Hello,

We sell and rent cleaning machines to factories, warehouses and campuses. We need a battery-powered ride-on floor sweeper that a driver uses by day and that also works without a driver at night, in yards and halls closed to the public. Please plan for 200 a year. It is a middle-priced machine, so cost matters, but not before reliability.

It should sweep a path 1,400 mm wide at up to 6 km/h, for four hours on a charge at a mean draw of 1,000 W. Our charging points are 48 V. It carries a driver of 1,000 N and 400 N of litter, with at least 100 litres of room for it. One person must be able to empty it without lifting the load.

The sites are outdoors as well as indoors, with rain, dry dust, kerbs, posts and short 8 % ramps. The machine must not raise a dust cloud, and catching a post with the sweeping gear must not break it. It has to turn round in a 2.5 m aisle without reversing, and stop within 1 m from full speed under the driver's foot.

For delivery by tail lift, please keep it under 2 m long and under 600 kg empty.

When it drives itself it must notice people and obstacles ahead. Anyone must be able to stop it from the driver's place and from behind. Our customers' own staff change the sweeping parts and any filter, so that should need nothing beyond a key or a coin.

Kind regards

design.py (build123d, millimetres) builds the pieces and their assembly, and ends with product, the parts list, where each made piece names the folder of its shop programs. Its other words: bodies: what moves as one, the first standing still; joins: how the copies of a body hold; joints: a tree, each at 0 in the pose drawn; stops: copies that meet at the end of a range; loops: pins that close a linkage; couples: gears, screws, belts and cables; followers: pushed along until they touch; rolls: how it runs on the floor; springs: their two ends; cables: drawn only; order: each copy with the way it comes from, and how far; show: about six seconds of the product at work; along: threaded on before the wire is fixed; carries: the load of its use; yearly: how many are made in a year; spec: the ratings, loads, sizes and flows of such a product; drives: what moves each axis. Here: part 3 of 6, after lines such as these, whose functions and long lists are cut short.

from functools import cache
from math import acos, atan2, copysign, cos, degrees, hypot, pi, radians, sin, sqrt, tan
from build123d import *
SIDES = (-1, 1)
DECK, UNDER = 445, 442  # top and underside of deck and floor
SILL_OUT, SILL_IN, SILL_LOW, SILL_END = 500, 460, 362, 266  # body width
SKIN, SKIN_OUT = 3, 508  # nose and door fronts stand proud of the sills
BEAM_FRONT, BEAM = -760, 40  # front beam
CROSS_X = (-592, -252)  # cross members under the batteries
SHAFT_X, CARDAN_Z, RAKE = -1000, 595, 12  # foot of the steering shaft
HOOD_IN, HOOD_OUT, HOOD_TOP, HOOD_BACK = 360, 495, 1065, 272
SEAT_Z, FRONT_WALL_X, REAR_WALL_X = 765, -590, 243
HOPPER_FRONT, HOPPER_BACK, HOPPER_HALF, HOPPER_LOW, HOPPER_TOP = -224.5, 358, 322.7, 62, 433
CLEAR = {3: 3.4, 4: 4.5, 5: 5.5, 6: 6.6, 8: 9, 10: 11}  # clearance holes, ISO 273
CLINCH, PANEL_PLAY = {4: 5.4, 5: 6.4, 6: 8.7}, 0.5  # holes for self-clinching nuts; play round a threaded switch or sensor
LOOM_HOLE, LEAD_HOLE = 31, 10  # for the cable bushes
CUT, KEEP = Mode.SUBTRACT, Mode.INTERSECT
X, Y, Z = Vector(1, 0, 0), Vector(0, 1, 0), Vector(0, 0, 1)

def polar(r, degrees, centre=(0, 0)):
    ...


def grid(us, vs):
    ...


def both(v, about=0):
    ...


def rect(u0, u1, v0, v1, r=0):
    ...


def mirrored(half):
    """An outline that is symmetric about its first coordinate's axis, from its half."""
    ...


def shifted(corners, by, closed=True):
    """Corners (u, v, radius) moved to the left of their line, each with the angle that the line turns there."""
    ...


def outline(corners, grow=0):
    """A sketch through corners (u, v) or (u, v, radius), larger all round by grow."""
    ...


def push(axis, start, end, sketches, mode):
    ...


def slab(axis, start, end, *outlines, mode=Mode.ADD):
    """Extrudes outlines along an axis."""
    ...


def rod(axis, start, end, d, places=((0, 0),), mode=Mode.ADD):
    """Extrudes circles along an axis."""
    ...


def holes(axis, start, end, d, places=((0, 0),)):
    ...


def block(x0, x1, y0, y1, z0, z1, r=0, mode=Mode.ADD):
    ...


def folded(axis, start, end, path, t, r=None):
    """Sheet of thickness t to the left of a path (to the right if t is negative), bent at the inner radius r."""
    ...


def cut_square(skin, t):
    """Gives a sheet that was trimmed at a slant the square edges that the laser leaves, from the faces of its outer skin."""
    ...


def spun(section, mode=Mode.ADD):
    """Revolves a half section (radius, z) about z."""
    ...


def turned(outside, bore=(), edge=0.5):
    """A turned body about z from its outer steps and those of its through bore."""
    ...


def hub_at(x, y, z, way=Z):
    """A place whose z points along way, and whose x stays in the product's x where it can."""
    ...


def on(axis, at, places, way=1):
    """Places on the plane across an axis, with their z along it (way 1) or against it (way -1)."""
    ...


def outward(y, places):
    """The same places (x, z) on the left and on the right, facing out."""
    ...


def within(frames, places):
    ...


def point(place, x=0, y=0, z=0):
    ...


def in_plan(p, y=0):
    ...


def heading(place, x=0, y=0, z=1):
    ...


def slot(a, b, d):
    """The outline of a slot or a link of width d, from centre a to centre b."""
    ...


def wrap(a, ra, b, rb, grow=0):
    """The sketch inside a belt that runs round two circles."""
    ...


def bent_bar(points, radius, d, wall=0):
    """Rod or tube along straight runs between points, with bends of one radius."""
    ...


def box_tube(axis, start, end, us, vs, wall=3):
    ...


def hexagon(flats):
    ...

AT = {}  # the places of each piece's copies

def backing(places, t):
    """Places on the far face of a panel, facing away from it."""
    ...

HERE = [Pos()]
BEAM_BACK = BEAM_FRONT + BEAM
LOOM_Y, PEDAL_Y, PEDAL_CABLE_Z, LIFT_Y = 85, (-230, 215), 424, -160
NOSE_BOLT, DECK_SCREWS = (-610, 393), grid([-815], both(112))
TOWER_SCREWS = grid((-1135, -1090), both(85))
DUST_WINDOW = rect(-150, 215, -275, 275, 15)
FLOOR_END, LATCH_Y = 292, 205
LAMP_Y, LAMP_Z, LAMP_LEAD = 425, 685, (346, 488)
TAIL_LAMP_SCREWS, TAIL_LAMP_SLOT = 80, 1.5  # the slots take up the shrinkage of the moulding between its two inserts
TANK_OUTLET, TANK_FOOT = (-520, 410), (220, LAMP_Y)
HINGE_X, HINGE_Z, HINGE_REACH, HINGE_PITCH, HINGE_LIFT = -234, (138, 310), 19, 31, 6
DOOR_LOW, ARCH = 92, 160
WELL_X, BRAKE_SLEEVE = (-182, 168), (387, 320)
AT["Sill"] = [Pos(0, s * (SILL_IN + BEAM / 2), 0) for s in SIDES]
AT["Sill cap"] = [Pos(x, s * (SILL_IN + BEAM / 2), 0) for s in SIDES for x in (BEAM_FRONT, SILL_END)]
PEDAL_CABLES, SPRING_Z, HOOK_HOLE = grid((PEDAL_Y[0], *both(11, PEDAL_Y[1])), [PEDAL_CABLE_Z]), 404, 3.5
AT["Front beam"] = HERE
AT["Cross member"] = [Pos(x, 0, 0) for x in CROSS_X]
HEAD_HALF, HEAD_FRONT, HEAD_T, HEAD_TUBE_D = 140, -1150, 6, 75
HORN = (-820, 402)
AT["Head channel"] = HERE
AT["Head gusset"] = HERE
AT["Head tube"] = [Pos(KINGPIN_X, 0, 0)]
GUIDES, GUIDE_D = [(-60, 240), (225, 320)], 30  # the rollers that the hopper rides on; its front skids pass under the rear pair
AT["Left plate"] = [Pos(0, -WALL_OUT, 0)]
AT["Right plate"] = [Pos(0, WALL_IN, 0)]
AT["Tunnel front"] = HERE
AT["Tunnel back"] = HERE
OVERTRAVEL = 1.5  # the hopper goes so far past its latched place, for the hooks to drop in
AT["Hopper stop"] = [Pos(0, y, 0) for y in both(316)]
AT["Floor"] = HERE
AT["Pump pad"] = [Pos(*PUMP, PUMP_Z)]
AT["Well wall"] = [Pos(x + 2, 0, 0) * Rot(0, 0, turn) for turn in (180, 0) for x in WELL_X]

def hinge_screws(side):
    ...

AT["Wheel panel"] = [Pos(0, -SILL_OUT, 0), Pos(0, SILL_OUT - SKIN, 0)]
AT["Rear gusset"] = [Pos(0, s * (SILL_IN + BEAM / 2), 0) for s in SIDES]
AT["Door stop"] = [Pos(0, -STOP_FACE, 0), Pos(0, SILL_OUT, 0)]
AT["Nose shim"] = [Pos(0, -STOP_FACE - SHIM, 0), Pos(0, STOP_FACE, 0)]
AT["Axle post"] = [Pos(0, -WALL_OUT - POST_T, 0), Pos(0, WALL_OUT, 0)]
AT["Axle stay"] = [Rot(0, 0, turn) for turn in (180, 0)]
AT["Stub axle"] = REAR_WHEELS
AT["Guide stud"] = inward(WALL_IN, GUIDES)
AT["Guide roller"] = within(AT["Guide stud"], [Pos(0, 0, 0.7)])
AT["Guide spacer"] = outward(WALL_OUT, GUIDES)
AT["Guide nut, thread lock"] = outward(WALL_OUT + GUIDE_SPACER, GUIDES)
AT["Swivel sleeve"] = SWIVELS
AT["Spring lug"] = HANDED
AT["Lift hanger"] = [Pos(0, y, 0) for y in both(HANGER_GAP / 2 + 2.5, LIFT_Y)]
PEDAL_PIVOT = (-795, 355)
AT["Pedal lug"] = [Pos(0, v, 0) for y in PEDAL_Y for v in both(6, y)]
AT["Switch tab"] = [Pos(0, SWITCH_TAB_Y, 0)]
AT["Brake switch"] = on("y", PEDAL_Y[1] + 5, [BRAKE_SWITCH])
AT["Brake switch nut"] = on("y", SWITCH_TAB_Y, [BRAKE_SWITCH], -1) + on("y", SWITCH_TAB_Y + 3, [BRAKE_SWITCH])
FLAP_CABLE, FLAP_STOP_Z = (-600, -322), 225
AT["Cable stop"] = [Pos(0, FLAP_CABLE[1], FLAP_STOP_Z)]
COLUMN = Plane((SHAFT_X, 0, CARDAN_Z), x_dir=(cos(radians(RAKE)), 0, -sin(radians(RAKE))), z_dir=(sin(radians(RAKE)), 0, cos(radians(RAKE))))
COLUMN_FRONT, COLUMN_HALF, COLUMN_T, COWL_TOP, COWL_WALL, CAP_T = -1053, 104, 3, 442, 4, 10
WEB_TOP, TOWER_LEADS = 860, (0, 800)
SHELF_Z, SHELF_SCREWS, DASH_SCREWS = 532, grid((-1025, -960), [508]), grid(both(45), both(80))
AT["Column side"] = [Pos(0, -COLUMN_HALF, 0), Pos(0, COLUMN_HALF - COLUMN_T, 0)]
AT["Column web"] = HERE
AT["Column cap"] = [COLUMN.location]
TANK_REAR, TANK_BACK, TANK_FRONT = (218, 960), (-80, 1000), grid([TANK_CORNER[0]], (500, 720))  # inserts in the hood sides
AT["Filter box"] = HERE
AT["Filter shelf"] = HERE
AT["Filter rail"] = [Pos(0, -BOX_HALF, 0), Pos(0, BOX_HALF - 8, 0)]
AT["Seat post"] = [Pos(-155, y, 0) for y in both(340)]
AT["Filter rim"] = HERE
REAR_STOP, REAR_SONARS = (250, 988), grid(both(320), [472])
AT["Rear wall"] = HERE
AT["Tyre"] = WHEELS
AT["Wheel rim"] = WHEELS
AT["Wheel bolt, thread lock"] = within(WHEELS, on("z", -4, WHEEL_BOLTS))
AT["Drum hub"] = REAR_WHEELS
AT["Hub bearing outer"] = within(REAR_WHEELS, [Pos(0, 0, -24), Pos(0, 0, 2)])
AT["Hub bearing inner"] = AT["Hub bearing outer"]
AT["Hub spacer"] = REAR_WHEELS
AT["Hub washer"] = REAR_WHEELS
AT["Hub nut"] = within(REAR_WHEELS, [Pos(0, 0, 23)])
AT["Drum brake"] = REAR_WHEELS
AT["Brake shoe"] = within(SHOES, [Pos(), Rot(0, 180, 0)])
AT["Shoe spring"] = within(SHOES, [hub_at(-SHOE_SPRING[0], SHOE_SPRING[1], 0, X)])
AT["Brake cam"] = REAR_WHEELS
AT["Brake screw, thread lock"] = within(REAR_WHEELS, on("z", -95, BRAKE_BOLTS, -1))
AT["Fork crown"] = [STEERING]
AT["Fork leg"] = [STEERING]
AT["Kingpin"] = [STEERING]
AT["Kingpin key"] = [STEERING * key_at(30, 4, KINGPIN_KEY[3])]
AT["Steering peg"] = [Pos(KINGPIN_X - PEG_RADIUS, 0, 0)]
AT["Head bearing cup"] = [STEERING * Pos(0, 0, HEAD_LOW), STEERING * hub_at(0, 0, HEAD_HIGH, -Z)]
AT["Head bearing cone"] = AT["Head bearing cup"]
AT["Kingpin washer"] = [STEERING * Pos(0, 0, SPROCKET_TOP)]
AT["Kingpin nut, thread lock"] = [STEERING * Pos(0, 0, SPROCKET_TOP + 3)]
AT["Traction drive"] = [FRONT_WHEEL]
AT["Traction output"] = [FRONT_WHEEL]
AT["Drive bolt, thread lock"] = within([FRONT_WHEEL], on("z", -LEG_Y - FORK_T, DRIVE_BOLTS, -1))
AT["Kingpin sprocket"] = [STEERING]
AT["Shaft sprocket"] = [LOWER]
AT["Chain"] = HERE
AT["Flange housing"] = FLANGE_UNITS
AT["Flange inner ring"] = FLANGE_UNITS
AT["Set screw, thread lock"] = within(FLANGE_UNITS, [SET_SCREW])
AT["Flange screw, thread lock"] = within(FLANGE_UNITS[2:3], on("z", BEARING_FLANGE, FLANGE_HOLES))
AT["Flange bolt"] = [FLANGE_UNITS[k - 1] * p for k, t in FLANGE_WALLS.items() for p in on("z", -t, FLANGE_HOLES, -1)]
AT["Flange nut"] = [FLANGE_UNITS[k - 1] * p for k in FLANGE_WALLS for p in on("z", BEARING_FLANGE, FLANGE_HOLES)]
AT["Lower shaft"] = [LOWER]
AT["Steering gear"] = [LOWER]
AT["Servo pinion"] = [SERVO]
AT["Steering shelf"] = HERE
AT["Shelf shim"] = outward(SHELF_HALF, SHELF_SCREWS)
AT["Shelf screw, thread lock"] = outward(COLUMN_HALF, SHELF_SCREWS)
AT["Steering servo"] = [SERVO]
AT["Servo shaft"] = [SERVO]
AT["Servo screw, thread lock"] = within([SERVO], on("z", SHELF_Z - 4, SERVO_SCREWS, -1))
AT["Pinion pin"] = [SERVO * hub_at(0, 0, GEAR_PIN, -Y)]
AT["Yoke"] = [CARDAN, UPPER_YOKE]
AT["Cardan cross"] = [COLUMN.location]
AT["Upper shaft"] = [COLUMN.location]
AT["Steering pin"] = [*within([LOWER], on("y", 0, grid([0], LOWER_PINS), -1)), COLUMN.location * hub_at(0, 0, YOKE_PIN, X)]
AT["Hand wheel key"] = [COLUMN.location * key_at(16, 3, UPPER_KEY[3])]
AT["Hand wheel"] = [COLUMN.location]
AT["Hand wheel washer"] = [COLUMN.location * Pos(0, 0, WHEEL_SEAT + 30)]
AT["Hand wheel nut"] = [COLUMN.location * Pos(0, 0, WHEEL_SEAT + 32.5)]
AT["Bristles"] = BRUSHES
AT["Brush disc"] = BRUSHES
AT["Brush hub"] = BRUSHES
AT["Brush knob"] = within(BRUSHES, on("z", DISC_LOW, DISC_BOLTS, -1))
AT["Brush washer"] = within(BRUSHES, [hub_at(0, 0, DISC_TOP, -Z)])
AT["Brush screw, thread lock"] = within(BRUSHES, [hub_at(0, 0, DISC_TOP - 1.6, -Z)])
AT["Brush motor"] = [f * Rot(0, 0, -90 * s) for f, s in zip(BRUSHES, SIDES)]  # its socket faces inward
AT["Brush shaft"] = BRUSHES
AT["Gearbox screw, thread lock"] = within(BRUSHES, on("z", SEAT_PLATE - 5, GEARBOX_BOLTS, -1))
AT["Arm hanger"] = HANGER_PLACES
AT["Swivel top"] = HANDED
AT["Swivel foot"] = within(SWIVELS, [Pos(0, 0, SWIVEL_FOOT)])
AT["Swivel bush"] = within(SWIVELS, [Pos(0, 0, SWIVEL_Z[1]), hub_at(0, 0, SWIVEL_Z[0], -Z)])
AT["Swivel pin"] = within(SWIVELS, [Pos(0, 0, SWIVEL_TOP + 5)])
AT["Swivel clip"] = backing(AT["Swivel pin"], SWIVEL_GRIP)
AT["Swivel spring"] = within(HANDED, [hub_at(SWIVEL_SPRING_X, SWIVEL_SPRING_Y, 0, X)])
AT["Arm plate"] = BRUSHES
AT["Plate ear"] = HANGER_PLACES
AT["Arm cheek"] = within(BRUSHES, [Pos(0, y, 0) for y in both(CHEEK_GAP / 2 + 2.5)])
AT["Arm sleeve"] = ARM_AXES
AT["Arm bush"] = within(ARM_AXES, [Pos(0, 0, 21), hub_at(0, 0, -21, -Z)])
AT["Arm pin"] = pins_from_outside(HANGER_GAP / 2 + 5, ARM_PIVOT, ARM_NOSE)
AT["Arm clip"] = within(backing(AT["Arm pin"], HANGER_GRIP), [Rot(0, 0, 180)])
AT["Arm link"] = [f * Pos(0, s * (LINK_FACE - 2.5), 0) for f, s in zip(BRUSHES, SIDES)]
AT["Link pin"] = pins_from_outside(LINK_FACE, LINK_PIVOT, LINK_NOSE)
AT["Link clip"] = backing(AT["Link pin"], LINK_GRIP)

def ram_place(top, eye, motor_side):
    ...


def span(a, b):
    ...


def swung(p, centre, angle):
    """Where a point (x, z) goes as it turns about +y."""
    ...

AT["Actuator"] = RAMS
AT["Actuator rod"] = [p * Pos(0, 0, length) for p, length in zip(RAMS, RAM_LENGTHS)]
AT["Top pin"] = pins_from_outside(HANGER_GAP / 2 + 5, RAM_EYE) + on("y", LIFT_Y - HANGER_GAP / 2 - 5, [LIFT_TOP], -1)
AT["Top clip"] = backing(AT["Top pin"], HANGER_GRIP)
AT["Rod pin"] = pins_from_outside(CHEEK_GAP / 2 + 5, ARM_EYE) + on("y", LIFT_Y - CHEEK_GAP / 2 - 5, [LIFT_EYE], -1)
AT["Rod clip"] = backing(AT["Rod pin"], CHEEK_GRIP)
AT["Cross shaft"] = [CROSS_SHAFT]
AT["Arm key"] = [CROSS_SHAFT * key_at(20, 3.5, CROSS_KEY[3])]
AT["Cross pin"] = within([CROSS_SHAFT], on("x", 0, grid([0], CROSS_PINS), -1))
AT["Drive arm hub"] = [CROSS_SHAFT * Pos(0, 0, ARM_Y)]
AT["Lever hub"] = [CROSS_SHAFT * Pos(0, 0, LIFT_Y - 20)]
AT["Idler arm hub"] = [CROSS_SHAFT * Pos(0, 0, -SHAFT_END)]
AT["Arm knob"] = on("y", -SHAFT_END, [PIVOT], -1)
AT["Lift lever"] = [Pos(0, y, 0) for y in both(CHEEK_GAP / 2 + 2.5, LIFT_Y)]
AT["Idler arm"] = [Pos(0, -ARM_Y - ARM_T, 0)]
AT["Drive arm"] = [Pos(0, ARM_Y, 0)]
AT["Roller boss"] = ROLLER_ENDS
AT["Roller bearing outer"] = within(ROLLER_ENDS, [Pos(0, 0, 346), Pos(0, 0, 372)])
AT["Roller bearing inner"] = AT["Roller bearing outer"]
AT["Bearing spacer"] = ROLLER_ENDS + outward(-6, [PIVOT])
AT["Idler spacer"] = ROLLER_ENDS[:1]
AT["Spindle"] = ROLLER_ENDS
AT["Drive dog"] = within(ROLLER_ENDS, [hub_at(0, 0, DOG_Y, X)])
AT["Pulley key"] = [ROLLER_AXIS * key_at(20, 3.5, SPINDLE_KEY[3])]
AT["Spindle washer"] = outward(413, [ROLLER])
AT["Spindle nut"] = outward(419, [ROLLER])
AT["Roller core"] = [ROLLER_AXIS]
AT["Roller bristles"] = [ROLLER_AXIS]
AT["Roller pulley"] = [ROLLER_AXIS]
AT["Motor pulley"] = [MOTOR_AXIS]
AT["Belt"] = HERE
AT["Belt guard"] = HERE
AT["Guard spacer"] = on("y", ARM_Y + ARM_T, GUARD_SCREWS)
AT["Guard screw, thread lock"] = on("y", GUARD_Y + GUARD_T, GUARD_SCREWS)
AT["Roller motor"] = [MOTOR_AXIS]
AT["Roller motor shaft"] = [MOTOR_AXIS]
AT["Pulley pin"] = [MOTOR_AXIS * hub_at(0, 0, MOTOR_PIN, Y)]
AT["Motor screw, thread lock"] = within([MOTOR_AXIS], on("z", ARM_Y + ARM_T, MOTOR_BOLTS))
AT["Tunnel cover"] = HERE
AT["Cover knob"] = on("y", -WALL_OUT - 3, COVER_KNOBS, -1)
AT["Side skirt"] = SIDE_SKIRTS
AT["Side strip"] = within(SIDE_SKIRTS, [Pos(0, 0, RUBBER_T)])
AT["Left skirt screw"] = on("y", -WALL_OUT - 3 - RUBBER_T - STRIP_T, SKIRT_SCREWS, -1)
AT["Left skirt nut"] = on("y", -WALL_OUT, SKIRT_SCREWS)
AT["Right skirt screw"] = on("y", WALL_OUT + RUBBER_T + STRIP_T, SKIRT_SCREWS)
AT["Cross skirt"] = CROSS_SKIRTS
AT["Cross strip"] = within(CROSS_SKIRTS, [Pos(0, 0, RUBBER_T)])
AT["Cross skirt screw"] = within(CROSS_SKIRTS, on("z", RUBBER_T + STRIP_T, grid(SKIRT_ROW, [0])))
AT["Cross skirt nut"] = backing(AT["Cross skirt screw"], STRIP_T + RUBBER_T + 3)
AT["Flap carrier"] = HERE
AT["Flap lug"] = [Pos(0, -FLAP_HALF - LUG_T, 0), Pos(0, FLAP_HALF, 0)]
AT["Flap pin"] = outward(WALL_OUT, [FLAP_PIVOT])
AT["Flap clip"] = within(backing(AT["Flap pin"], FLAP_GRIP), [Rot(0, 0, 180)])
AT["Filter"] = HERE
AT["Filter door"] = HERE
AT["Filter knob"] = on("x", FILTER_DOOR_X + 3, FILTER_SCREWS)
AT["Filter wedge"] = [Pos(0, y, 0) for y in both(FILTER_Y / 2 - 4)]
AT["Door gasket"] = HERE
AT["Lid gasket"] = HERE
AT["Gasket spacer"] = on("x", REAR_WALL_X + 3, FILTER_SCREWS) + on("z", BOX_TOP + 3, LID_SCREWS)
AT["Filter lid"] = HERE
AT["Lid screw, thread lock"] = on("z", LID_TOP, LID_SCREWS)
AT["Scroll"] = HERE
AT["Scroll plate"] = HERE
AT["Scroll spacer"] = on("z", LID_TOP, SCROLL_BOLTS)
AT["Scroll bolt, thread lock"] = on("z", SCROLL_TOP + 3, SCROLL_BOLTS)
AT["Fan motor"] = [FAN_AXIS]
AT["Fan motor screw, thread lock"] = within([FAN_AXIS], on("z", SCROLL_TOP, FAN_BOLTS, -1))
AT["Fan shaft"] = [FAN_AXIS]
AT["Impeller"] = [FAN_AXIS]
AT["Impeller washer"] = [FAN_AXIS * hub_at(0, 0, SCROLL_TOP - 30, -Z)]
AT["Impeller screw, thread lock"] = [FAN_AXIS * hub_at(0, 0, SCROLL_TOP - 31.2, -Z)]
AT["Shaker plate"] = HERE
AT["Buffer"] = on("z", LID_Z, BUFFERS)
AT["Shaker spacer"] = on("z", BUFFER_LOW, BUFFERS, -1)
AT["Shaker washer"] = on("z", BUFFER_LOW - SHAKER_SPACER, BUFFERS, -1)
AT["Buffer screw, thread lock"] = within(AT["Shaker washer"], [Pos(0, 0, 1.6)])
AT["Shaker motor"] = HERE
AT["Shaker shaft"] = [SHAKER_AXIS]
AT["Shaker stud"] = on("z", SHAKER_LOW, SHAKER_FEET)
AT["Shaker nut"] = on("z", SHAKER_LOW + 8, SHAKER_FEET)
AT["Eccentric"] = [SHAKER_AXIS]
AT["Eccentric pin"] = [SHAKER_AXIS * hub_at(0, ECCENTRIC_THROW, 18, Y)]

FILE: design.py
# ---------------------------------------------------------------- hopper
LEAD_IN, HOPPER_LIFT = 10, 50  # the radius of its front edge; how high its wheels hang
HOPPER_T, SHOULDER = 1.5, ((HOPPER_BACK, 360), (300, HOPPER_TOP))
CASTOR_D, CASTOR_X, CASTOR_Y = 90, (-165, 330), (325, 345)
CASTOR_Z, AXLE_END, HOPPER_SEAM = HOPPER_LIFT + CASTOR_D / 2, CASTOR_Y[1] + 2, 272


def make_hopper_shell():
    with BuildPart() as shell:
        folded("y", HOPPER_T - HOPPER_HALF, HOPPER_HALF - HOPPER_T, [(HOPPER_FRONT, 268), (HOPPER_FRONT, HOPPER_LOW), (HOPPER_BACK, HOPPER_LOW), *SHOULDER, (HOPPER_SEAM, HOPPER_TOP)], HOPPER_T, 2)
    return shell.part


AT["Hopper shell"] = HERE


def make_hopper_top():
    with BuildPart() as top:
        folded("y", HOPPER_T - HOPPER_HALF, HOPPER_HALF - HOPPER_T, [(HOPPER_SEAM, HOPPER_TOP), (HOPPER_FRONT, HOPPER_TOP, LEAD_IN), (HOPPER_FRONT, 392)], HOPPER_T, 2)
        slab("z", HOPPER_TOP - 2, HOPPER_TOP, DUST_WINDOW, mode=CUT)
    return top.part


AT["Hopper top"] = HERE


def make_hopper_side():
    with BuildPart() as side:
        slab("y", 0, HOPPER_T, [(HOPPER_FRONT, HOPPER_LOW, 3.5), (HOPPER_BACK, HOPPER_LOW, 3.5), *[(*p, 3.5) for p in SHOULDER], (HOPPER_FRONT, HOPPER_TOP, LEAD_IN + HOPPER_T)])
        holes("y", 0, HOPPER_T, 12.3, grid(CASTOR_X, [CASTOR_Z]))
    return side.part


AT["Hopper side"] = [Pos(0, -HOPPER_HALF, 0), Pos(0, HOPPER_HALF - HOPPER_T, 0)]


def make_hopper_axle():
    with BuildPart() as axle:
        rod("z", *both(AXLE_END), 12)
        for side in SIDES:
            holes("z", side * (AXLE_END - 16), side * AXLE_END, 6)
    return axle.part


AT["Hopper axle"] = on("y", 0, grid(CASTOR_X, [CASTOR_Z]))


# Pushed in on its wheels, the hopper runs up the guide rollers on four sloping skids, and stays level; it meets its seals in the last 9 mm
SKID, SKID_LENGTH, SKID_TAIL, SKID_SLOPE = 30, 182, 8, 20
HOPPER_WAY, HOPPER_RUN = Vector(in_plan(polar(1, -SKID_SLOPE))), HOPPER_LIFT / sin(radians(SKID_SLOPE))
HOPPER_HOME = -OVERTRAVEL / cos(radians(SKID_SLOPE))


def make_hopper_skid():
    with BuildPart() as skid:
        half = SKID / 2
        box_tube("x", 0, SKID_LENGTH, both(half), both(half), 2)
        slab("y", -SKID, SKID, [(0, -half), (SKID, -half), (0, half)], mode=CUT)  # its mitre steers the hopper between the side plates
    return skid.part


SKID_NOSES = [polar(SKID_TAIL - SKID_LENGTH, -SKID_SLOPE, polar((GUIDE_D + SKID) / 2, 90 - SKID_SLOPE, p)) for p in GUIDES]
AT["Hopper skid"] = [Plane(in_plan(p, s * (HOPPER_HALF + SKID / 2)), x_dir=HOPPER_WAY, z_dir=Y * -s).location for s in SIDES for p in SKID_NOSES]


HANDLE_D, HANDLE_WALL, HANDLE_BEND, HANDLE_HALF = 22, 2.5, 50, 150
HANDLE_LEG = [(HOPPER_BACK + HANDLE_D / 2, 75), (HOPPER_BACK + HANDLE_D / 2, 728), (448, 918)]
HANDLE = [(x, -HANDLE_HALF, z) for x, z in HANDLE_LEG] + [(x, HANDLE_HALF, z) for x, z in HANDLE_LEG[::-1]]


def make_hopper_handle():
    with BuildPart() as handle:
        bent_bar(HANDLE, HANDLE_BEND, HANDLE_D, HANDLE_WALL)
    return handle.part


AT["Hopper handle"] = HERE
AT["Handle plug"] = on("z", HANDLE_LEG[0][1], grid([HANDLE_LEG[0][0]], both(HANDLE_HALF)), -1)


CASTORS = outward(CASTOR_Y[0], grid(CASTOR_X, [CASTOR_Z]))
CASTOR_WIDTH = CASTOR_Y[1] - CASTOR_Y[0]


def make_castor_tyre():
    with BuildPart() as tyre:
        spun([(34, 0), (CASTOR_D / 2, 0, 4), (CASTOR_D / 2, CASTOR_WIDTH, 4), (34, CASTOR_WIDTH)])
    return tyre.part


def make_castor_centre():
    with BuildPart() as centre:
        spun(mirrored([(6.1, 11.5), (11, 11.5), (11, 10), (14, 10), (15, 6), (22, 6), (23, 10), (26, 10), (27, 7), (30, 7), (31, 10), (34, 10)]))
    return centre.part


AT["Hopper tyre"] = CASTORS
AT["Hopper wheel"] = within(CASTORS, [Pos(0, 0, CASTOR_WIDTH / 2)])
AT["Axle washer"] = outward(AXLE_END, grid(CASTOR_X, [CASTOR_Z]))
AT["Axle screw, thread lock"] = outward(AXLE_END + 1.6, grid(CASTOR_X, [CASTOR_Z]))


SEAL_T = 12  # the hopper squeezes the mouth seal by a third and the top seal by a quarter
TOP_SEAL = rect(-176, 241, -301, 301, 26), rect(-162, 227, -287, 287, 12)  # it stands back from the window, whose edge never passes under it while it presses
AT["Mouth seal"] = HERE
AT["Top seal"] = HERE


LATCH_PIVOT, LATCH_SWING, LATCH_T, LATCH_GRIP = (380, 383), 14, 4, ((452, 366), (494, 314))


def make_latch_lug():
    with BuildPart() as lug:
        slab("y", -LATCH_T, 0, [(HOPPER_BACK, 322), (368, 322), (396, 380, 14), (376, 401, 12), (HOPPER_BACK, 372)])
        holes("y", -LATCH_T, 0, 8.3, [LATCH_PIVOT])
    return lug.part


AT["Latch lug"] = [Pos(0, y - LATCH_T / 2, 0) for y in both(LATCH_Y)]


def make_latch():
    with BuildPart() as latch:
        heel = swung((HOPPER_BACK + 5, 340), LATCH_PIVOT, -LATCH_SWING)
        hook = [(279.3, DECK), (274.7, 436), (268, 436), (260, 452, 3), (270, 460, 4), (312, 460, 20), (384, 400), (378, 366), (303, DECK, 8)]  # the seal's push draws it shut
        slab("y", *both(LATCH_T / 2), hook, slot(*LATCH_GRIP, 10))
        push("y", *both(LATCH_T / 2), [wrap(LATCH_PIVOT, 12, heel, 5), wrap(LATCH_PIVOT, 12, LATCH_GRIP[0], 6)], Mode.ADD)
        rod("y", *both(LATCH_T / 2), 30, [LATCH_PIVOT])
        holes("y", *both(LATCH_T), 8.3, [LATCH_PIVOT])
    return latch.part


AT["Latch"] = [Pos(0, y, 0) for y in both(LATCH_Y)]


def make_latch_grip():
    with BuildPart() as grip:
        length = span(*LATCH_GRIP)
        slab("z", 10, length + 8, rect(-7, 7, -4.5, 4.5, 3))
        slab("z", 10, length + 5, rect(-5, 5, *both(LATCH_T / 2)), mode=CUT)
    return grip.part


AT["Latch grip"] = [Pos(0, y, 0) * ram_place(*LATCH_GRIP, 1) for y in both(LATCH_Y)]
AT["Latch bolt"] = [p for y in both(LATCH_Y) for p in on("y", y - 1.5 * LATCH_T, [LATCH_PIVOT], -1)]
AT["Latch washer"] = [p for y in both(LATCH_Y) for p in on("y", y + LATCH_T / 2, [LATCH_PIVOT])]
AT["Latch nut"] = within(AT["Latch washer"], [Pos(0, 0, 0.6)])


# ---------------------------------------------------------------- nose, deck and doors
NOSE_LOW, NOSE_END, NOSE_FRONT, NOSE_FLAT, NOSE_CORNER = 250, -564, -1180, 140, -1090
NOSE_PLAN = [(NOSE_END, -SKIN_OUT), (NOSE_CORNER, -SKIN_OUT, 68), (NOSE_FRONT, -NOSE_FLAT, 40)]
CHEEK = Vector(NOSE_CORNER - NOSE_FRONT, SKIN_OUT - NOSE_FLAT, 0).normalized()  # along the nose's right cheek
NOSE_CHEEKS = [Plane((NOSE_FRONT, s * NOSE_FLAT, 0), x_dir=(CHEEK.X, s * CHEEK.Y, 0), z_dir=(-CHEEK.Y, s * CHEEK.X, 0)) for s in SIDES]


def on_cheeks(along, z):
    return [p.location * Pos(u, z * p.y_dir.Z, 0) for p in NOSE_CHEEKS for u in along]


HEADLAMPS, LAMP_SCREWS = on_cheeks([170], 350), grid(both(58), [0])
SONARS = on_cheeks([280], 305) + on("x", NOSE_FRONT, grid(both(70), [305]), -1)
NOZZLES = on_cheeks([55], 290)


def pierce(places, d, depth=SKIN):
    for place in places:
        holes(Plane(place), -depth - 1, 1, d)


def make_nose():
    with BuildPart() as nose:
        folded("z", NOSE_LOW, DECK, mirrored(NOSE_PLAN), -SKIN)
        slab("y", -SKIN_OUT, SKIN_OUT, [(-1011, NOSE_LOW), (-971, SILL_LOW), (NOSE_END, SILL_LOW), (NOSE_END, NOSE_LOW)], mode=CUT)
        holes("y", -SKIN_OUT, SKIN_OUT, CLEAR[8], [NOSE_BOLT])
        pierce(within(HEADLAMPS, on("z", 0, LAMP_SCREWS)), CLINCH[5])
        pierce(HEADLAMPS, 10)
        pierce(SONARS, 22 + PANEL_PLAY)
        pierce(NOZZLES, 12 + PANEL_PLAY)
    return nose.part


AT["Nose"] = HERE


BUMPER_D = 16
BUMPER = [(u, v, 0) for u, v, *_ in shifted(mirrored([(NOSE_FRONT + 312 * CHEEK.X, -NOSE_FLAT - 312 * CHEEK.Y), NOSE_PLAN[2]]), BUMPER_D / 2, False)]
BUMPER_BEND = NOSE_PLAN[2][2] + SKIN + BUMPER_D / 2


def make_bumper_rail():
    with BuildPart() as rail:
        bent_bar(BUMPER, BUMPER_BEND, BUMPER_D)
    return rail.part


AT["Bumper rail"] = [Pos(0, 0, z) for z in (259, 424)]


PEDAL_KNEE, PEDAL_PAD, PEDAL_SWING, PEDAL_BAR, KNEE_R = (-897, 487), (-875, 518), 20, 24, 22
PEDAL_ANGLE = degrees(atan2(PEDAL_KNEE[1] - PEDAL_PIVOT[1], PEDAL_KNEE[0] - PEDAL_PIVOT[0]))
PEDAL_SLOT = (swung(PEDAL_KNEE, PEDAL_PIVOT, -PEDAL_SWING)[0] - KNEE_R,  # its two ends are the pedal's stops
              PEDAL_PIVOT[0] + (UNDER - PEDAL_PIVOT[1]) / tan(radians(PEDAL_ANGLE)) + PEDAL_BAR / 2 / sin(radians(PEDAL_ANGLE)))
THROTTLE, THROTTLE_LEAD, THROTTLE_FEET = (-812, 325), (-945, 325), grid([-915], both(32, 325)) + grid([-845], both(32, 325))


def make_deck():
    with BuildPart() as deck:
        inside = shifted(mirrored([(CROSS_X[0], -SKIN_OUT), *[(u, v, r + SKIN) for u, v, r in NOSE_PLAN[1:]]]), -SKIN, False)
        slab("z", UNDER, DECK, [c[:3] for c in inside])
        slab("z", UNDER, DECK, rect(COLUMN_FRONT - 3, -839, -118, 118, 4), *[rect(*PEDAL_SLOT, *both(4.5, y)) for y in PEDAL_Y], mode=CUT)
        holes("z", UNDER, DECK, CLEAR[6], DECK_SCREWS + TOWER_SCREWS)
        holes("z", UNDER, DECK, CLINCH[5], THROTTLE_FEET)
        holes("z", UNDER, DECK, LEAD_HOLE, [THROTTLE_LEAD])
    return deck.part


AT["Deck"] = HERE
AT["Deck screw, thread lock"] = on("z", DECK, DECK_SCREWS)
AT["Nose bolt, thread lock"] = outward(SKIN_OUT, [NOSE_BOLT])


def make_cowl_guide():
    # It stands in the window of the cowl's foot
    with BuildPart() as guide:
        slab("y", -1.5, 1.5, [(-1037, DECK), (-858, DECK), (-858, DECK + 8), (-868, DECK + 18), (-1027, DECK + 18), (-1037, DECK + 8)])
    return guide.part


AT["Cowl guide"] = [Pos(0, y, 0) for y in both(129.5)]


def make_mat():
    with BuildPart() as mat:
        edge = rect(-800, -614, -496, 496, 8)
        slab("z", DECK + 3, DECK + 5, *[[(-800, y), (-800, y + 14), (-614, y - 172), (-614, y - 186)] for y in range(-470, 660, 28)])
        slab("z", DECK, DECK + 3, edge)
        slab("z", DECK, DECK + 5, edge, mode=KEEP)
    return mat.part


AT["Mat"] = HERE


DOOR_TOP, DOOR_FOLD, LOCK = SILL_LOW - 3, (-563, 359), (-895, 322)
DOOR_LINE = [(-969, DOOR_TOP, 3), (HINGE_X - 2, DOOR_TOP), (HINGE_X - 2, DOOR_LOW), (-548, DOOR_LOW), (-747, 282, 10), (-996, 282)]


@cache
def make_left_door():
    with BuildPart() as door:
        fold = Plane((DOOR_FOLD[0], 0, DOOR_FOLD[1]), x_dir=(1, 0, 1), z_dir=(1, 0, -1))  # the step runs down at 45 degrees
        folded(fold, -400, 500, [(-400, SKIN_OUT), (0, SKIN_OUT), (17, SILL_OUT), (300, SILL_OUT)], -SKIN)
        slab("y", -SKIN_OUT, 0, DOOR_LINE, mode=KEEP)
        cut_square([f for f in door.faces() if f.normal_at().Y < -0.5], SKIN)
        holes("y", -SKIN_OUT, 0, CLINCH[6], hinge_screws(-1))
        holes("y", -SKIN_OUT, 0, 22 + PANEL_PLAY, [LOCK])
    return door.part


AT["Left door"] = HERE


def make_right_door():
    with BuildPart() as door:
        add(mirror(make_left_door(), Plane.XZ, mode=Mode.PRIVATE))
    return door.part


AT["Right door"] = HERE


def make_door_apron():
    with BuildPart() as apron:
        slab("y", 0, SKIN, [(-990, 299), (-1008, 246, 3), (-821, 240, 10), (-673, DOOR_LOW, 4), (-522, DOOR_LOW), (-739, 299)])
    return apron.part


AT["Door apron"] = [Pos(0, SKIN - SKIN_OUT, 0), Pos(0, SKIN_OUT - 2 * SKIN, 0)]


def make_hinge_leaf(knuckles):
    """A leaf along +x of a hinge about z; it lies on y = -HINGE_LIFT."""
    with BuildPart() as leaf:
        slab("y", -HINGE_LIFT, -1, rect(6, 27, -26, 26, 3))
        for z in knuckles:
            rod("z", *z, 11)
            block(0, 9, -4, -1, *z)
        holes("y", -HINGE_LIFT, 0, CLEAR[6], grid([HINGE_REACH], both(HINGE_PITCH / 2)))
        if len(knuckles) > 1:
            rod("z", -20, 20, 5)
        else:
            holes("z", -26, 26, 5.1)
    return leaf.part


def leaf_place(at, along, out):
    return Plane(at, x_dir=along, z_dir=Vector(along).cross(out)).location


SEAT_HINGE = (FRONT_WALL_X - HINGE_LIFT, SEAT_Z + 3 + HINGE_LIFT)
SEAT_HINGE_Y = both(290)
DOOR_AXES = [((HINGE_X, s * (SILL_OUT + HINGE_LIFT), z), Y * s) for s in SIDES for z in HINGE_Z]
SEAT_AXES = [(SEAT_HINGE[0], y, SEAT_HINGE[1]) for y in SEAT_HINGE_Y]
LEAF_SCREWS = on("y", -1, grid([HINGE_REACH], both(HINGE_PITCH / 2)))
AT["Fixed leaf"] = [leaf_place(p, X, out) for p, out in DOOR_AXES] + [leaf_place(p, -Z, -X) for p in SEAT_AXES]
AT["Moving leaf"] = [leaf_place(p, -X, out) for p, out in DOOR_AXES] + [leaf_place(p, X, Z) for p in SEAT_AXES]
AT["Fixed leaf screw"] = within(AT["Fixed leaf"], LEAF_SCREWS)
AT["Moving leaf screw"] = within(AT["Moving leaf"], LEAF_SCREWS)
AT["Fixed leaf nut"] = backing(AT["Fixed leaf screw"], HINGE_LIFT - 1 + SKIN)
AT["Moving leaf nut"] = backing(AT["Moving leaf screw"], HINGE_LIFT - 1 + SKIN)


LOCKS = [Plane((LOCK[0], s * SKIN_OUT, LOCK[1]), x_dir=Z, z_dir=Y * s).location for s in SIDES]


def make_lock():
    with BuildPart() as lock:
        spun([(6.1, -10), (11, -10), (11, 0), (17, 0), (17, 3), (14, 6), (9.1, 6), (9.1, 0), (6.1, 0)])
    return lock.part


AT["Lock"] = LOCKS
AT["Lock nut"] = backing(LOCKS, SKIN)


def make_lock_barrel():
    with BuildPart() as barrel:
        turned([(12, -13, 0), (18, 0, 5)], edge=0.3)
        block(-4, 4, -4, 4, -15.8, -13, 1)
        block(-6, 6, -1, 1, 2, 5, mode=CUT)
        holes("z", -16, -4, 5)
    return barrel.part


AT["Lock barrel"] = LOCKS


def make_lock_cam():
    with BuildPart() as cam:
        folded("y", -9, 9, [(-10, -16), (20, -16), (35, -2 * SKIN - 0.6), (54, -2 * SKIN - 0.6)], 3)
        block(-4.1, 4.1, -4.1, 4.1, -16, -13, mode=CUT)
    return cam.part


AT["Lock cam"] = LOCKS
AT["Lock screw, thread lock"] = within(LOCKS, [hub_at(0, 0, -16, -Z)])


def make_lamp(length, width, depth, screws, travel=0):
    """With travel, its holes are slots that give so much each way along it."""
    with BuildPart() as lamp:
        loft([outline(rect(*both(length / 2), *both(width / 2), 10)), Plane.XY.offset(depth) * outline(rect(*both(length / 2), *both(width / 2), 10), -3)], ruled=True)
        for low, d in ((0, CLEAR[5]), (5, 11)):
            if travel:
                slab("z", low, depth, *[slot((u - travel, v), (u + travel, v), d) for u, v in screws], mode=CUT)
            else:
                holes("z", low, depth, d, screws)
    return lamp.part


AT["Headlamp"] = HEADLAMPS
AT["Headlamp screw"] = within(HEADLAMPS, on("z", 5, LAMP_SCREWS))
AT["Sonar"] = SONARS + on("x", REAR_WALL_X + 3, REAR_SONARS)
AT["Sonar nut"] = backing(AT["Sonar"], SKIN)
AT["Nozzle"] = NOZZLES
AT["Nozzle nut"] = backing(NOZZLES, SKIN)


def make_horn():
    # It warns at the driver's button, and by itself before the machine moves off or reverses
    with BuildPart() as horn:
        turned([(8, -18, 0), (34, 0, 18), (70, 18, 30), (50, 30, 34)], edge=1)
    return horn.part


AT["Horn"] = on("y", -HEAD_HALF, [HORN], -1)
AT["Horn nut"] = backing(AT["Horn"], HEAD_T)


# ---------------------------------------------------------------- pedals
PEDAL_EYE = polar(88, PEDAL_ANGLE, PEDAL_PIVOT)
SPRING_EYE = (PEDAL_PIVOT[0] + (SPRING_Z - PEDAL_PIVOT[1]) / tan(radians(PEDAL_ANGLE)) + (PEDAL_BAR / 2 - 4) / sin(radians(PEDAL_ANGLE)), SPRING_Z)  # 4 from the arm's edge

PAD = Plane((PEDAL_PAD[0], 0, PEDAL_PAD[1]), x_dir=(1, 0, -1), z_dir=(1, 0, 1))


def make_pedal_arm():
    with BuildPart() as arm:
        seat = [PAD.from_local_coords((u, 0, -5)) for u in both(17)]
        slab("y", -3, 3, slot(PEDAL_PIVOT, PEDAL_KNEE, PEDAL_BAR), [(p.X, p.Z) for p in seat] + [polar(17, a, PEDAL_KNEE) for a in (-45, 135)])
        rod("y", -3, 3, 2 * KNEE_R, [PEDAL_KNEE])
        holes("y", -3, 3, 8.3, [PEDAL_PIVOT])
        holes("y", -3, 3, 6.2, [PEDAL_EYE])
        holes("y", -3, 3, HOOK_HOLE, [SPRING_EYE])
    return arm.part


AT["Pedal arm"] = [Pos(0, y, 0) for y in PEDAL_Y]


def make_pedal_plate():
    with BuildPart() as plate:
        block(-36, 36, -32, 32, -5, -2, 8)
    return plate.part


AT["Pedal plate"] = [Pos(0, y, 0) * PAD.location for y in PEDAL_Y]


def make_pedal_rubber():
    with BuildPart() as rubber:
        block(-38, 38, -34, 34, -2, 2, 10)
        slab("z", 2, 4, *[rect(*both(2.5, u), -28, 28, 2) for u in range(-27, 28, 9)])
    return rubber.part


AT["Pedal rubber"] = AT["Pedal plate"]
AT["Pedal pin"] = [hub_at(PEDAL_PIVOT[0], y + 8.5 * s, PEDAL_PIVOT[1], Y * s) for y, s in zip(PEDAL_Y, SIDES)]
AT["Pedal clip"] = backing(AT["Pedal pin"], 17.4)

SPRING_D, SPRING_WIRE, SPRING_FITTED = 10, 1.2, round(BEAM_FRONT - SPRING_EYE[0] - 9)
SPRING_FROM, SPRING_TO = (BEAM_FRONT - SPRING_FITTED, SPRING_Z), (BEAM_FRONT, SPRING_Z)
AT["Pedal spring"] = [hub_at(SPRING_FROM[0], y, SPRING_FROM[1], X) for y in PEDAL_Y]

# The sleeves of the pedals' wires end in hollow screws, with a nut on each side of the wall
ADJUSTER = 55
SLEEVE_STOPS = [*[(place, BEAM) for place in on("x", BEAM_BACK, PEDAL_CABLES)], (Pos(*FLAP_CABLE, FLAP_STOP_Z + 5), 5),
                *[(place, 4) for place in on("x", WELL_X[0], grid(both(BRAKE_SLEEVE[0]), [BRAKE_SLEEVE[1]]), -1)]]


def make_cable_adjuster():
    with BuildPart() as adjuster:
        slab("z", 0, 10, hexagon(10))
        rod("z", -ADJUSTER, 0, 8)
        holes("z", -ADJUSTER, 10, 5.2)
    return adjuster.part


AT["Cable adjuster"] = [place * Pos(0, 0, 9) for place, _ in SLEEVE_STOPS]
AT["Adjuster nut"] = [nut for place, t in SLEEVE_STOPS for nut in (place, *backing([place], t))]


THROTTLE_PIVOT, THROTTLE_SWING = (THROTTLE[0], DECK + 13), 15


def make_throttle():
    with BuildPart() as base:
        block(-930, -802, *both(40, THROTTLE[1]), DECK, DECK + 4, 5)
        slab("y", *both(22, THROTTLE[1]), [(-925, DECK), (-850, DECK), (-850, 460), (-900, 492, 8), (-925, 492, 8)])
        for side in SIDES:
            slab("y", THROTTLE[1] + side * 33, THROTTLE[1] + side * 39, rect(*both(9, THROTTLE[0]), DECK, DECK + 21, 4))
        rod("y", *both(35, THROTTLE[1]), 6, [THROTTLE_PIVOT])
        holes("z", DECK, DECK + 4, CLEAR[5], THROTTLE_FEET)
    return base.part


AT["Throttle"] = HERE


def make_treadle():
    with BuildPart() as treadle:
        slab("y", *both(32.8, THROTTLE[1]), slot(THROTTLE_PIVOT, polar(150, 128, THROTTLE_PIVOT), 14))
        holes("y", *both(40, THROTTLE[1]), 6.2, [THROTTLE_PIVOT])
    return treadle.part


AT["Treadle"] = HERE
AT["Throttle screw"] = on("z", DECK + 4, THROTTLE_FEET)


# ---------------------------------------------------------------- column cowl and controls
COWL_MIDDLE = -920
COWL_ROWS = [(DECK, 0, -1065, 150, -846, -830), (864, -2, -1065, 150, -813, -783), (920, -5, -1056, 200, -808, -763),  # z, lean, front, half width, end of the side, back
             (CARDAN_Z + (COWL_TOP - (COWL_MIDDLE - SHAFT_X) * sin(radians(RAKE))) / cos(radians(RAKE)), RAKE, -1024, 200, -804, -754)]
COWL_WINDOW, CHAMFER_RUN = rect(-1056, -839, -132, 132, 22), 1.7
ROCKERS, KEY_SWITCH, METER = grid([100], (-82, -48, 48, 82)), (10, -150), (100, 0)
HORN_BUTTON, STOP_BUTTON = grid([78], both(158))  # outside the hand wheel's rim


@cache
def cowl_form(inset=0):
    with BuildPart() as form:
        sections = []
        for (z, lean, front, half, side, back), rise in zip(COWL_ROWS, (1, 0.36, 0.36, -1)):
            plane = Plane(Pos(COWL_MIDDLE, 0, z) * Rot(0, lean, 0))
            u = lambda x: (x - COWL_MIDDLE) / cos(radians(lean))
            corners = mirrored([(u(front), half, 14), (u(side), half, 14), (u(back), half - CHAMFER_RUN * (back - side), 14)])
            sections.append(plane.offset(inset * rise) * outline(corners, -inset))
        loft(sections, ruled=True)
        fillet(form.faces().sort_by(Axis.Z)[-1].edges(), 7 - inset)
        fillet(form.faces().sort_by(Axis.Z)[0].edges(), 6 - inset)
    return form.part


BACK_LEAN = degrees(atan2(COWL_ROWS[1][5] - COWL_ROWS[0][5], 864 + (COWL_ROWS[1][5] - COWL_MIDDLE) * tan(radians(2)) - DECK))
COWL_BACK = Plane((COWL_ROWS[0][5], 0, DECK), x_dir=Y, z_dir=(cos(radians(BACK_LEAN)), 0, -sin(radians(BACK_LEAN))))  # its y runs up the cowl's back
HATCH_SCREWS, DIRECTION_SWITCH = grid(both(70), (55, 260)), (0, 185)
SERVICE_WINDOW, SERVICE_X = rect(-56, 56, 490, 715, 20), (-832, -798)  # behind the hatch: the way to chain, gears, set screws and plugs
COWL_TOP_HOLES = {50: [(7, 0)], 28: ROCKERS, 34: [STOP_BUTTON, KEY_SWITCH, HORN_BUTTON], 45: [METER], CLEAR[6]: DASH_SCREWS}  # under the dash
ANTENNA_LEAD = Plane((-1049, 0, 955), z_dir=(-1, 0, 0.2))


def make_cowl():
    with BuildPart() as cowl:
        add(cowl_form())
        add(cowl_form(COWL_WALL), mode=CUT)
        slab("z", DECK - 1, DECK + COWL_WALL + 1, COWL_WINDOW, mode=CUT)
        for d, places in COWL_TOP_HOLES.items():
            holes(COLUMN, COWL_TOP - COWL_WALL - 1, COWL_TOP + 1, d, places)
        holes(COWL_BACK, -6, 1, 8, HATCH_SCREWS)
        slab("x", *SERVICE_X, SERVICE_WINDOW, mode=CUT)
        holes("x", -1066, -1060, 30, [TOWER_LEADS])
        holes(ANTENNA_LEAD, -10, 10, 12)  # it passes the lead's plug
    return cowl.part


AT["Cowl"] = HERE


def make_dash():
    with BuildPart() as dash:
        slab("z", COWL_TOP, COWL_TOP + 2, mirrored([(-80, 180, 12), (90, 180, 12), (130, 105, 12)]))
        slab("z", COWL_TOP, COWL_TOP + 2, *[rect(*both(9.5, u), *both(6.35, v)) for u, v in ROCKERS], mode=CUT)
        holes("z", COWL_TOP, COWL_TOP + 2, 24)
        holes("z", COWL_TOP, COWL_TOP + 2, 22 + PANEL_PLAY, [STOP_BUTTON, KEY_SWITCH, HORN_BUTTON])
        holes("z", COWL_TOP, COWL_TOP + 2, 34 + PANEL_PLAY, [METER])
        holes("z", COWL_TOP, COWL_TOP + 2, CLEAR[6], DASH_SCREWS)
    return dash.part


AT["Dash"] = [COLUMN.location]
AT["Dash screw, thread lock"] = on(COLUMN, COWL_TOP + 2, DASH_SCREWS)


def make_rocker():
    with BuildPart() as rocker:
        block(-3.9, 3.9, -2.4, 2.4, -17, -11)
        block(-9.5, 9.5, -6.35, 6.35, -11, 0)
        block(-10.5, 10.5, -7.5, 7.5, 0, 2)
        slab("y", -5, 5, [(-8, 2), (8, 2), (8, 5), (-8, 3)])
    return rocker.part


AT["Rocker switch"] = on(COLUMN, COWL_TOP + 2, ROCKERS)
AT["Stop button"] = on(COLUMN, COWL_TOP + 2, [STOP_BUTTON]) + on("x", REAR_WALL_X + 3, [REAR_STOP])
AT["Horn button"] = on(COLUMN, COWL_TOP + 2, [HORN_BUTTON])
AT["Key switch"] = on(COLUMN, COWL_TOP + 2, [KEY_SWITCH])
AT["Dash nut"] = backing(AT["Stop button"][:1] + AT["Key switch"] + AT["Horn button"], 2)
AT["Stop button nut"] = backing(AT["Stop button"][1:], 3)
AT["Battery meter"] = on(COLUMN, COWL_TOP + 2, [METER])
AT["Meter nut"] = backing(AT["Battery meter"], 2)


def make_hatch():
    with BuildPart() as hatch:
        half = lambda v: 122.5 - 0.056 * v  # follows the edges of the cowl's back
        low, high = 36, 283
        for side in SIDES:
            edge = Plane((side * half(low), low, 0), x_dir=(1, side * 0.056, 0), z_dir=(-side * 0.056, 1, 0))
            folded(edge, 0, high - low, [(-side * 30, 0), (0, 0), (side * 17.4, 9.8)], -side * 2, 3)
        slab("z", 0, 2, [(s * (half(v) - 10), v) for s, v in ((-1, low - 2), (1, low - 2), (1, high + 2), (-1, high + 2))])
        holes("z", 0, 2, CLEAR[5], HATCH_SCREWS)
        holes("z", 0, 2, 40 + PANEL_PLAY, [DIRECTION_SWITCH])
    return hatch.part


AT["Hatch"] = [COWL_BACK.location]
AT["Hatch screw"] = on(COWL_BACK, 2, HATCH_SCREWS)
AT["Direction switch"] = on(COWL_BACK, 2, [DIRECTION_SWITCH])
AT["Switch nut"] = backing(AT["Direction switch"], 2)


# ---------------------------------------------------------------- sensor tower
TOWER_FRONT, TOWER_BACK, TOWER_HALF, TOWER_T, TOWER_PLATE, PLINTH = -1232, -1069, 110, 2, 3, 12
TOWER_SEAMS, FOOT_TOP, BAY_TOP, LEDGE_T = (481, 646, 834, 906), 568, 610, 6  # foot and band, cover, head
LEDGE_LOW = TOWER_SEAMS[0] - LEDGE_T
LIDAR_D, LIDAR_H, LIDAR_DIP, LIDAR_SCREWS = 66, 76, 18, grid([0], both(22))
LIDARS = [Pos(-1179, 0, 517) * Rot(0, -LIDAR_DIP, 0), Pos(-1190, 0, 782)]
LIDAR_BAYS = [[point(LIDARS[0], -90)[::2], point(LIDARS[0], 52)[::2], (-1140, BAY_TOP), (-1260, BAY_TOP)], rect(-1260, -1138, 782, 864)]
ANTENNA_X, COMPUTER_SCREWS, TOWER_COVER_SCREWS = -1155, grid(both(68), (690, 740)), grid([0], (664, 764))


def tower_plan(forward=0, half=TOWER_HALF):
    return mirrored([(TOWER_BACK, -half), (-1206 - forward, -half), (TOWER_FRONT - forward, -75)])


def tower_plate(forward, low, high):
    slab("z", low, high, [(u, v, 6 * (u < TOWER_BACK)) for u, v in tower_plan(forward)])


def make_tower_plinth():
    with BuildPart() as plinth:
        folded("z", DECK, LEDGE_LOW, tower_plan(PLINTH), -TOWER_T, 4)
    return plinth.part


AT["Tower plinth"] = HERE


def make_tower_ledge():
    with BuildPart() as ledge:
        tower_plate(PLINTH, LEDGE_LOW, TOWER_SEAMS[0])
        block(-1215, -1085, -45, 45, DECK, TOWER_SEAMS[0], 6, CUT)
        holes("z", DECK, TOWER_SEAMS[0], 6, TOWER_SCREWS)
    return ledge.part


AT["Tower ledge"] = HERE
AT["Tower spacer"] = on("z", DECK, TOWER_SCREWS)
AT["Tower screw, thread lock"] = on("z", UNDER - HEAD_T, TOWER_SCREWS, -1)


def tower_shell(low, high, half=TOWER_HALF):
    """A storey of the tower's front and sides, less the lidars' bays."""
    folded("z", low, high, tower_plan(0, half), -TOWER_T, 4)
    slab("y", -half, half, *LIDAR_BAYS, mode=CUT)


def make_tower_foot():
    with BuildPart() as foot:
        tower_shell(TOWER_SEAMS[0], FOOT_TOP)
        inside = Vector(TOWER_BACK - 50, 0, 0)
        cut_square([f for f in foot.faces() if abs(f.normal_at().Z) < 0.01 and f.normal_at().dot(f.center() - inside) > 90], TOWER_T)
    return foot.part


AT["Tower foot"] = HERE


def make_tower_band():
    with BuildPart() as band:
        tower_shell(FOOT_TOP, TOWER_SEAMS[1])
    return band.part


AT["Tower band"] = HERE


TOWER_COVER_PLAY = 0.5  # at its seams, and on each side of spine and bay


def make_tower_cover():
    with BuildPart() as cover:
        tower_shell(TOWER_SEAMS[1] + TOWER_COVER_PLAY, TOWER_SEAMS[2] - TOWER_COVER_PLAY, TOWER_HALF + TOWER_COVER_PLAY)
        holes("x", TOWER_FRONT, TOWER_FRONT + TOWER_T, CLEAR[4], TOWER_COVER_SCREWS)
    return cover.part


AT["Tower cover"] = HERE
AT["Tower cover screw"] = on("x", TOWER_FRONT, TOWER_COVER_SCREWS, -1)


def make_tower_head():
    with BuildPart() as head:
        tower_shell(TOWER_SEAMS[2], TOWER_SEAMS[3] - TOWER_PLATE)
    return head.part


AT["Tower head"] = HERE


def make_tower_lid():
    with BuildPart() as lid:
        tower_plate(0, TOWER_SEAMS[3] - TOWER_PLATE, TOWER_SEAMS[3])
        holes("z", TOWER_SEAMS[2], TOWER_SEAMS[3], CLINCH[6], [(ANTENNA_X, 0)])
    return lid.part


AT["Tower lid"] = HERE


def make_tower_spine():
    with BuildPart() as spine:
        slab("x", TOWER_BACK - TOWER_PLATE, TOWER_BACK, rect(*both(TOWER_HALF - TOWER_T), TOWER_SEAMS[0], TOWER_SEAMS[3] - TOWER_PLATE))
        holes("x", TOWER_BACK - TOWER_PLATE, TOWER_BACK, CLINCH[4], COMPUTER_SCREWS)
        holes("x", TOWER_BACK - TOWER_PLATE, TOWER_BACK, LOOM_HOLE, [TOWER_LEADS])
    return spine.part


AT["Tower spine"] = HERE


def bay_liner(k, tab):
    """Floor, back and ceiling of a lidar's bay. The tab, on its floor (-1) or its ceiling (1), takes a screw of the cover."""
    inner, (_, heel, crown, _), seat = TOWER_FRONT + TOWER_T, LIDAR_BAYS[k], Plane(LIDARS[k])
    half, front = TOWER_HALF - TOWER_T, inner + 7
    lip = (front, heel[1] + (front - heel[0]) * seat.x_dir.Z / seat.x_dir.X)
    folded("y", -half, half, [lip, heel[:2], crown[:2], (front, crown[1])], -TOWER_T)
    for plane, u in ((seat, seat.to_local_coords(Vector(lip[0], 0, lip[1])).X), (Plane.XY.offset(crown[1]), front)):
        slab(plane, -2 * TOWER_T, 2 * TOWER_T, *[[(u - 1, s * 80), (u + 21, s * (half + 1)), (u - 1, s * (half + 1))] for s in SIDES], mode=CUT)
    level, screw = (crown[1] + TOWER_T if tab > 0 else heel[1] - TOWER_T), TOWER_COVER_SCREWS[k]
    folded("y", -72, 72, [(front + 5, level), (inner + TOWER_T, level), (inner + TOWER_T, screw[1] + 8 * tab)], tab * TOWER_T)
    holes("x", inner, inner + TOWER_T, CLINCH[4], [screw])
    holes(seat, -5, 1, CLEAR[4], LIDAR_SCREWS)
    holes(seat, -5, 1, 14)


def make_lower_bay():
    with BuildPart() as bay:
        bay_liner(0, 1)
    return bay.part


AT["Lower bay"] = HERE


def make_upper_bay():
    with BuildPart() as bay:
        bay_liner(1, -1)
    return bay.part


AT["Upper bay"] = HERE


def make_lidar():
    with BuildPart() as lidar:
        turned([(LIDAR_D, 0, 16), (40, 16, LIDAR_H - 12), (LIDAR_D, LIDAR_H - 12, LIDAR_H)], edge=1)
        holes("z", 0, 10, 4, LIDAR_SCREWS)
    return lidar.part


AT["Lidar"] = LIDARS
AT["Lidar window"] = within(LIDARS, [Pos(0, 0, 16)])
AT["Lidar screw, thread lock"] = within(LIDARS, on("z", -TOWER_T, LIDAR_SCREWS, -1))


def make_computer():
    with BuildPart() as computer:
        back = TOWER_BACK - TOWER_PLATE
        block(back - 42, back, -60, 60, 656, 774, 3)
        rod("z", 774, 780, 14, [(back - 21, 0)])  # its socket
        slab("z", 656, 774, *[rect(back - 42, back - 30, *both(2.5, y)) for y in range(-48, 49, 8)], mode=CUT)
        slab("x", back - 3, back, rect(-76, 76, 680, 750, 3))
        holes("x", back - 3, back, CLEAR[4], COMPUTER_SCREWS)
    return computer.part


AT["Computer"] = HERE
AT["Computer screw, thread lock"] = on("x", TOWER_BACK - TOWER_PLATE - 3, COMPUTER_SCREWS, -1)


def make_antenna():
    with BuildPart() as antenna:
        spun([(0, -9), (3, -9), (3, 0), (9, 0), (9, 3), (4.5, 3), (4.5, 50), (21, 56, 4), (23, 79), (61, 81, 2), (60, 87, 3), (34, 95, 60), (0, 96)])
    return antenna.part


AT["Antenna"] = [Pos(ANTENNA_X, 0, TOWER_SEAMS[-1])]


# ---------------------------------------------------------------- hood: two hollow sides that hold the water, and what lies between them
HOOD_WALL, HOOD_EDGE, FILLER = 5, 24, (160, 418)
HOOD_LINE = [(-610, 400), (-587, 876, 60), (-560, 914, 60), (-330, 992, 1500), (-30, HOOD_TOP, 800), (251, HOOD_TOP, 32), (HOOD_BACK, 830, 900), (HOOD_BACK, 400)]
HOOD_RECESS = [(-490, 508, 7), (-450, 535, 20), (20, 862, 7), (-209, 541, 20)]
HOOD_FIELD = [(-94, 572, 10), (240, 516, 10), (240, 900, 10), (116, 900, 10)]
HOOD_CREASE = [(-440, 632, 8), (-215, 835, 700), (20, 936, 8), (40, 890, 8), (-410, 592, 8)]
HOOD_GRIP = [(-530, 834, 7), (-456, 852, 7), (-430, 899, 7), (-530, 868, 7)]
GRIP_FLOOR, FIELD_FLOOR, RECESS_DEPTH = (10, (-480, 883), (0.06, -0.2)), (10, (-94, 572), (0.031, 0.018)), 8
HOOD_RIBS = [(137, 760, 738), (80, 700, 670), (28, 631, 601)]  # front, top, bottom; ribs and recesses have flanks of 45 degrees


def flank(depth, at=(0, 0), fall=(0, 0)):
    """A plane that faces out of the left hood side, depth below its face at (x, z), and shallower by fall along x and z."""
    origin = (0, -HOOD_OUT + depth + fall[0] * at[0] + fall[1] * at[1], 0)
    return Plane(origin, x_dir=(1, -fall[0], 0), z_dir=(-fall[0], -1, -fall[1]))


# Kiss-offs: cones from the inner wall that fuse with the outer one, and tie the flat walls against the water's pressure
KISS_OFFS = {(-480, 620): 0, (-400, 760): 0, (-230, 890): 0, (-130, 560): 0, (150, 825): 0,  # place, and how far the outer wall is recessed there
             (-290, 590): RECESS_DEPTH, (-110, 725): RECESS_DEPTH, (5, 672): 5, (140, 565): 3}
KISS_BASE, KISS_TIP, KISS_WALL = 100, 18, 6.5
# Pins in the mould form blind bosses for the inserts, so that the wall stays closed and grips their whole length; the inserts are pressed in hot
INSERTS = {8: (16, 18), 5: (10, 14)}  # outside and length, by thread


def tank_inserts(side):
    """Places of the inserts in a hood side, by thread: its inner face and its foot; its back."""
    return {8: on("y", side * HOOD_IN, [*TANK_FRONT, TANK_BACK, TANK_REAR], -side) + on("z", DECK, [(TANK_FOOT[0], side * TANK_FOOT[1])], -1),
            5: on("x", HOOD_BACK, grid([side * LAMP_Y], both(TAIL_LAMP_SCREWS / 2, LAMP_Z)))}


def sunk(place, line, inset):
    """A round recess under a place, from its line (radius, z) that runs inward; it is larger by inset inside the wall."""
    line = [c[:3] for c in shifted(line, inset, False)]
    revolve(place * Plane.XZ.location * outline([*line, (0, 2), (line[0][0], 2)]), Axis(point(place), heading(place)), mode=CUT)
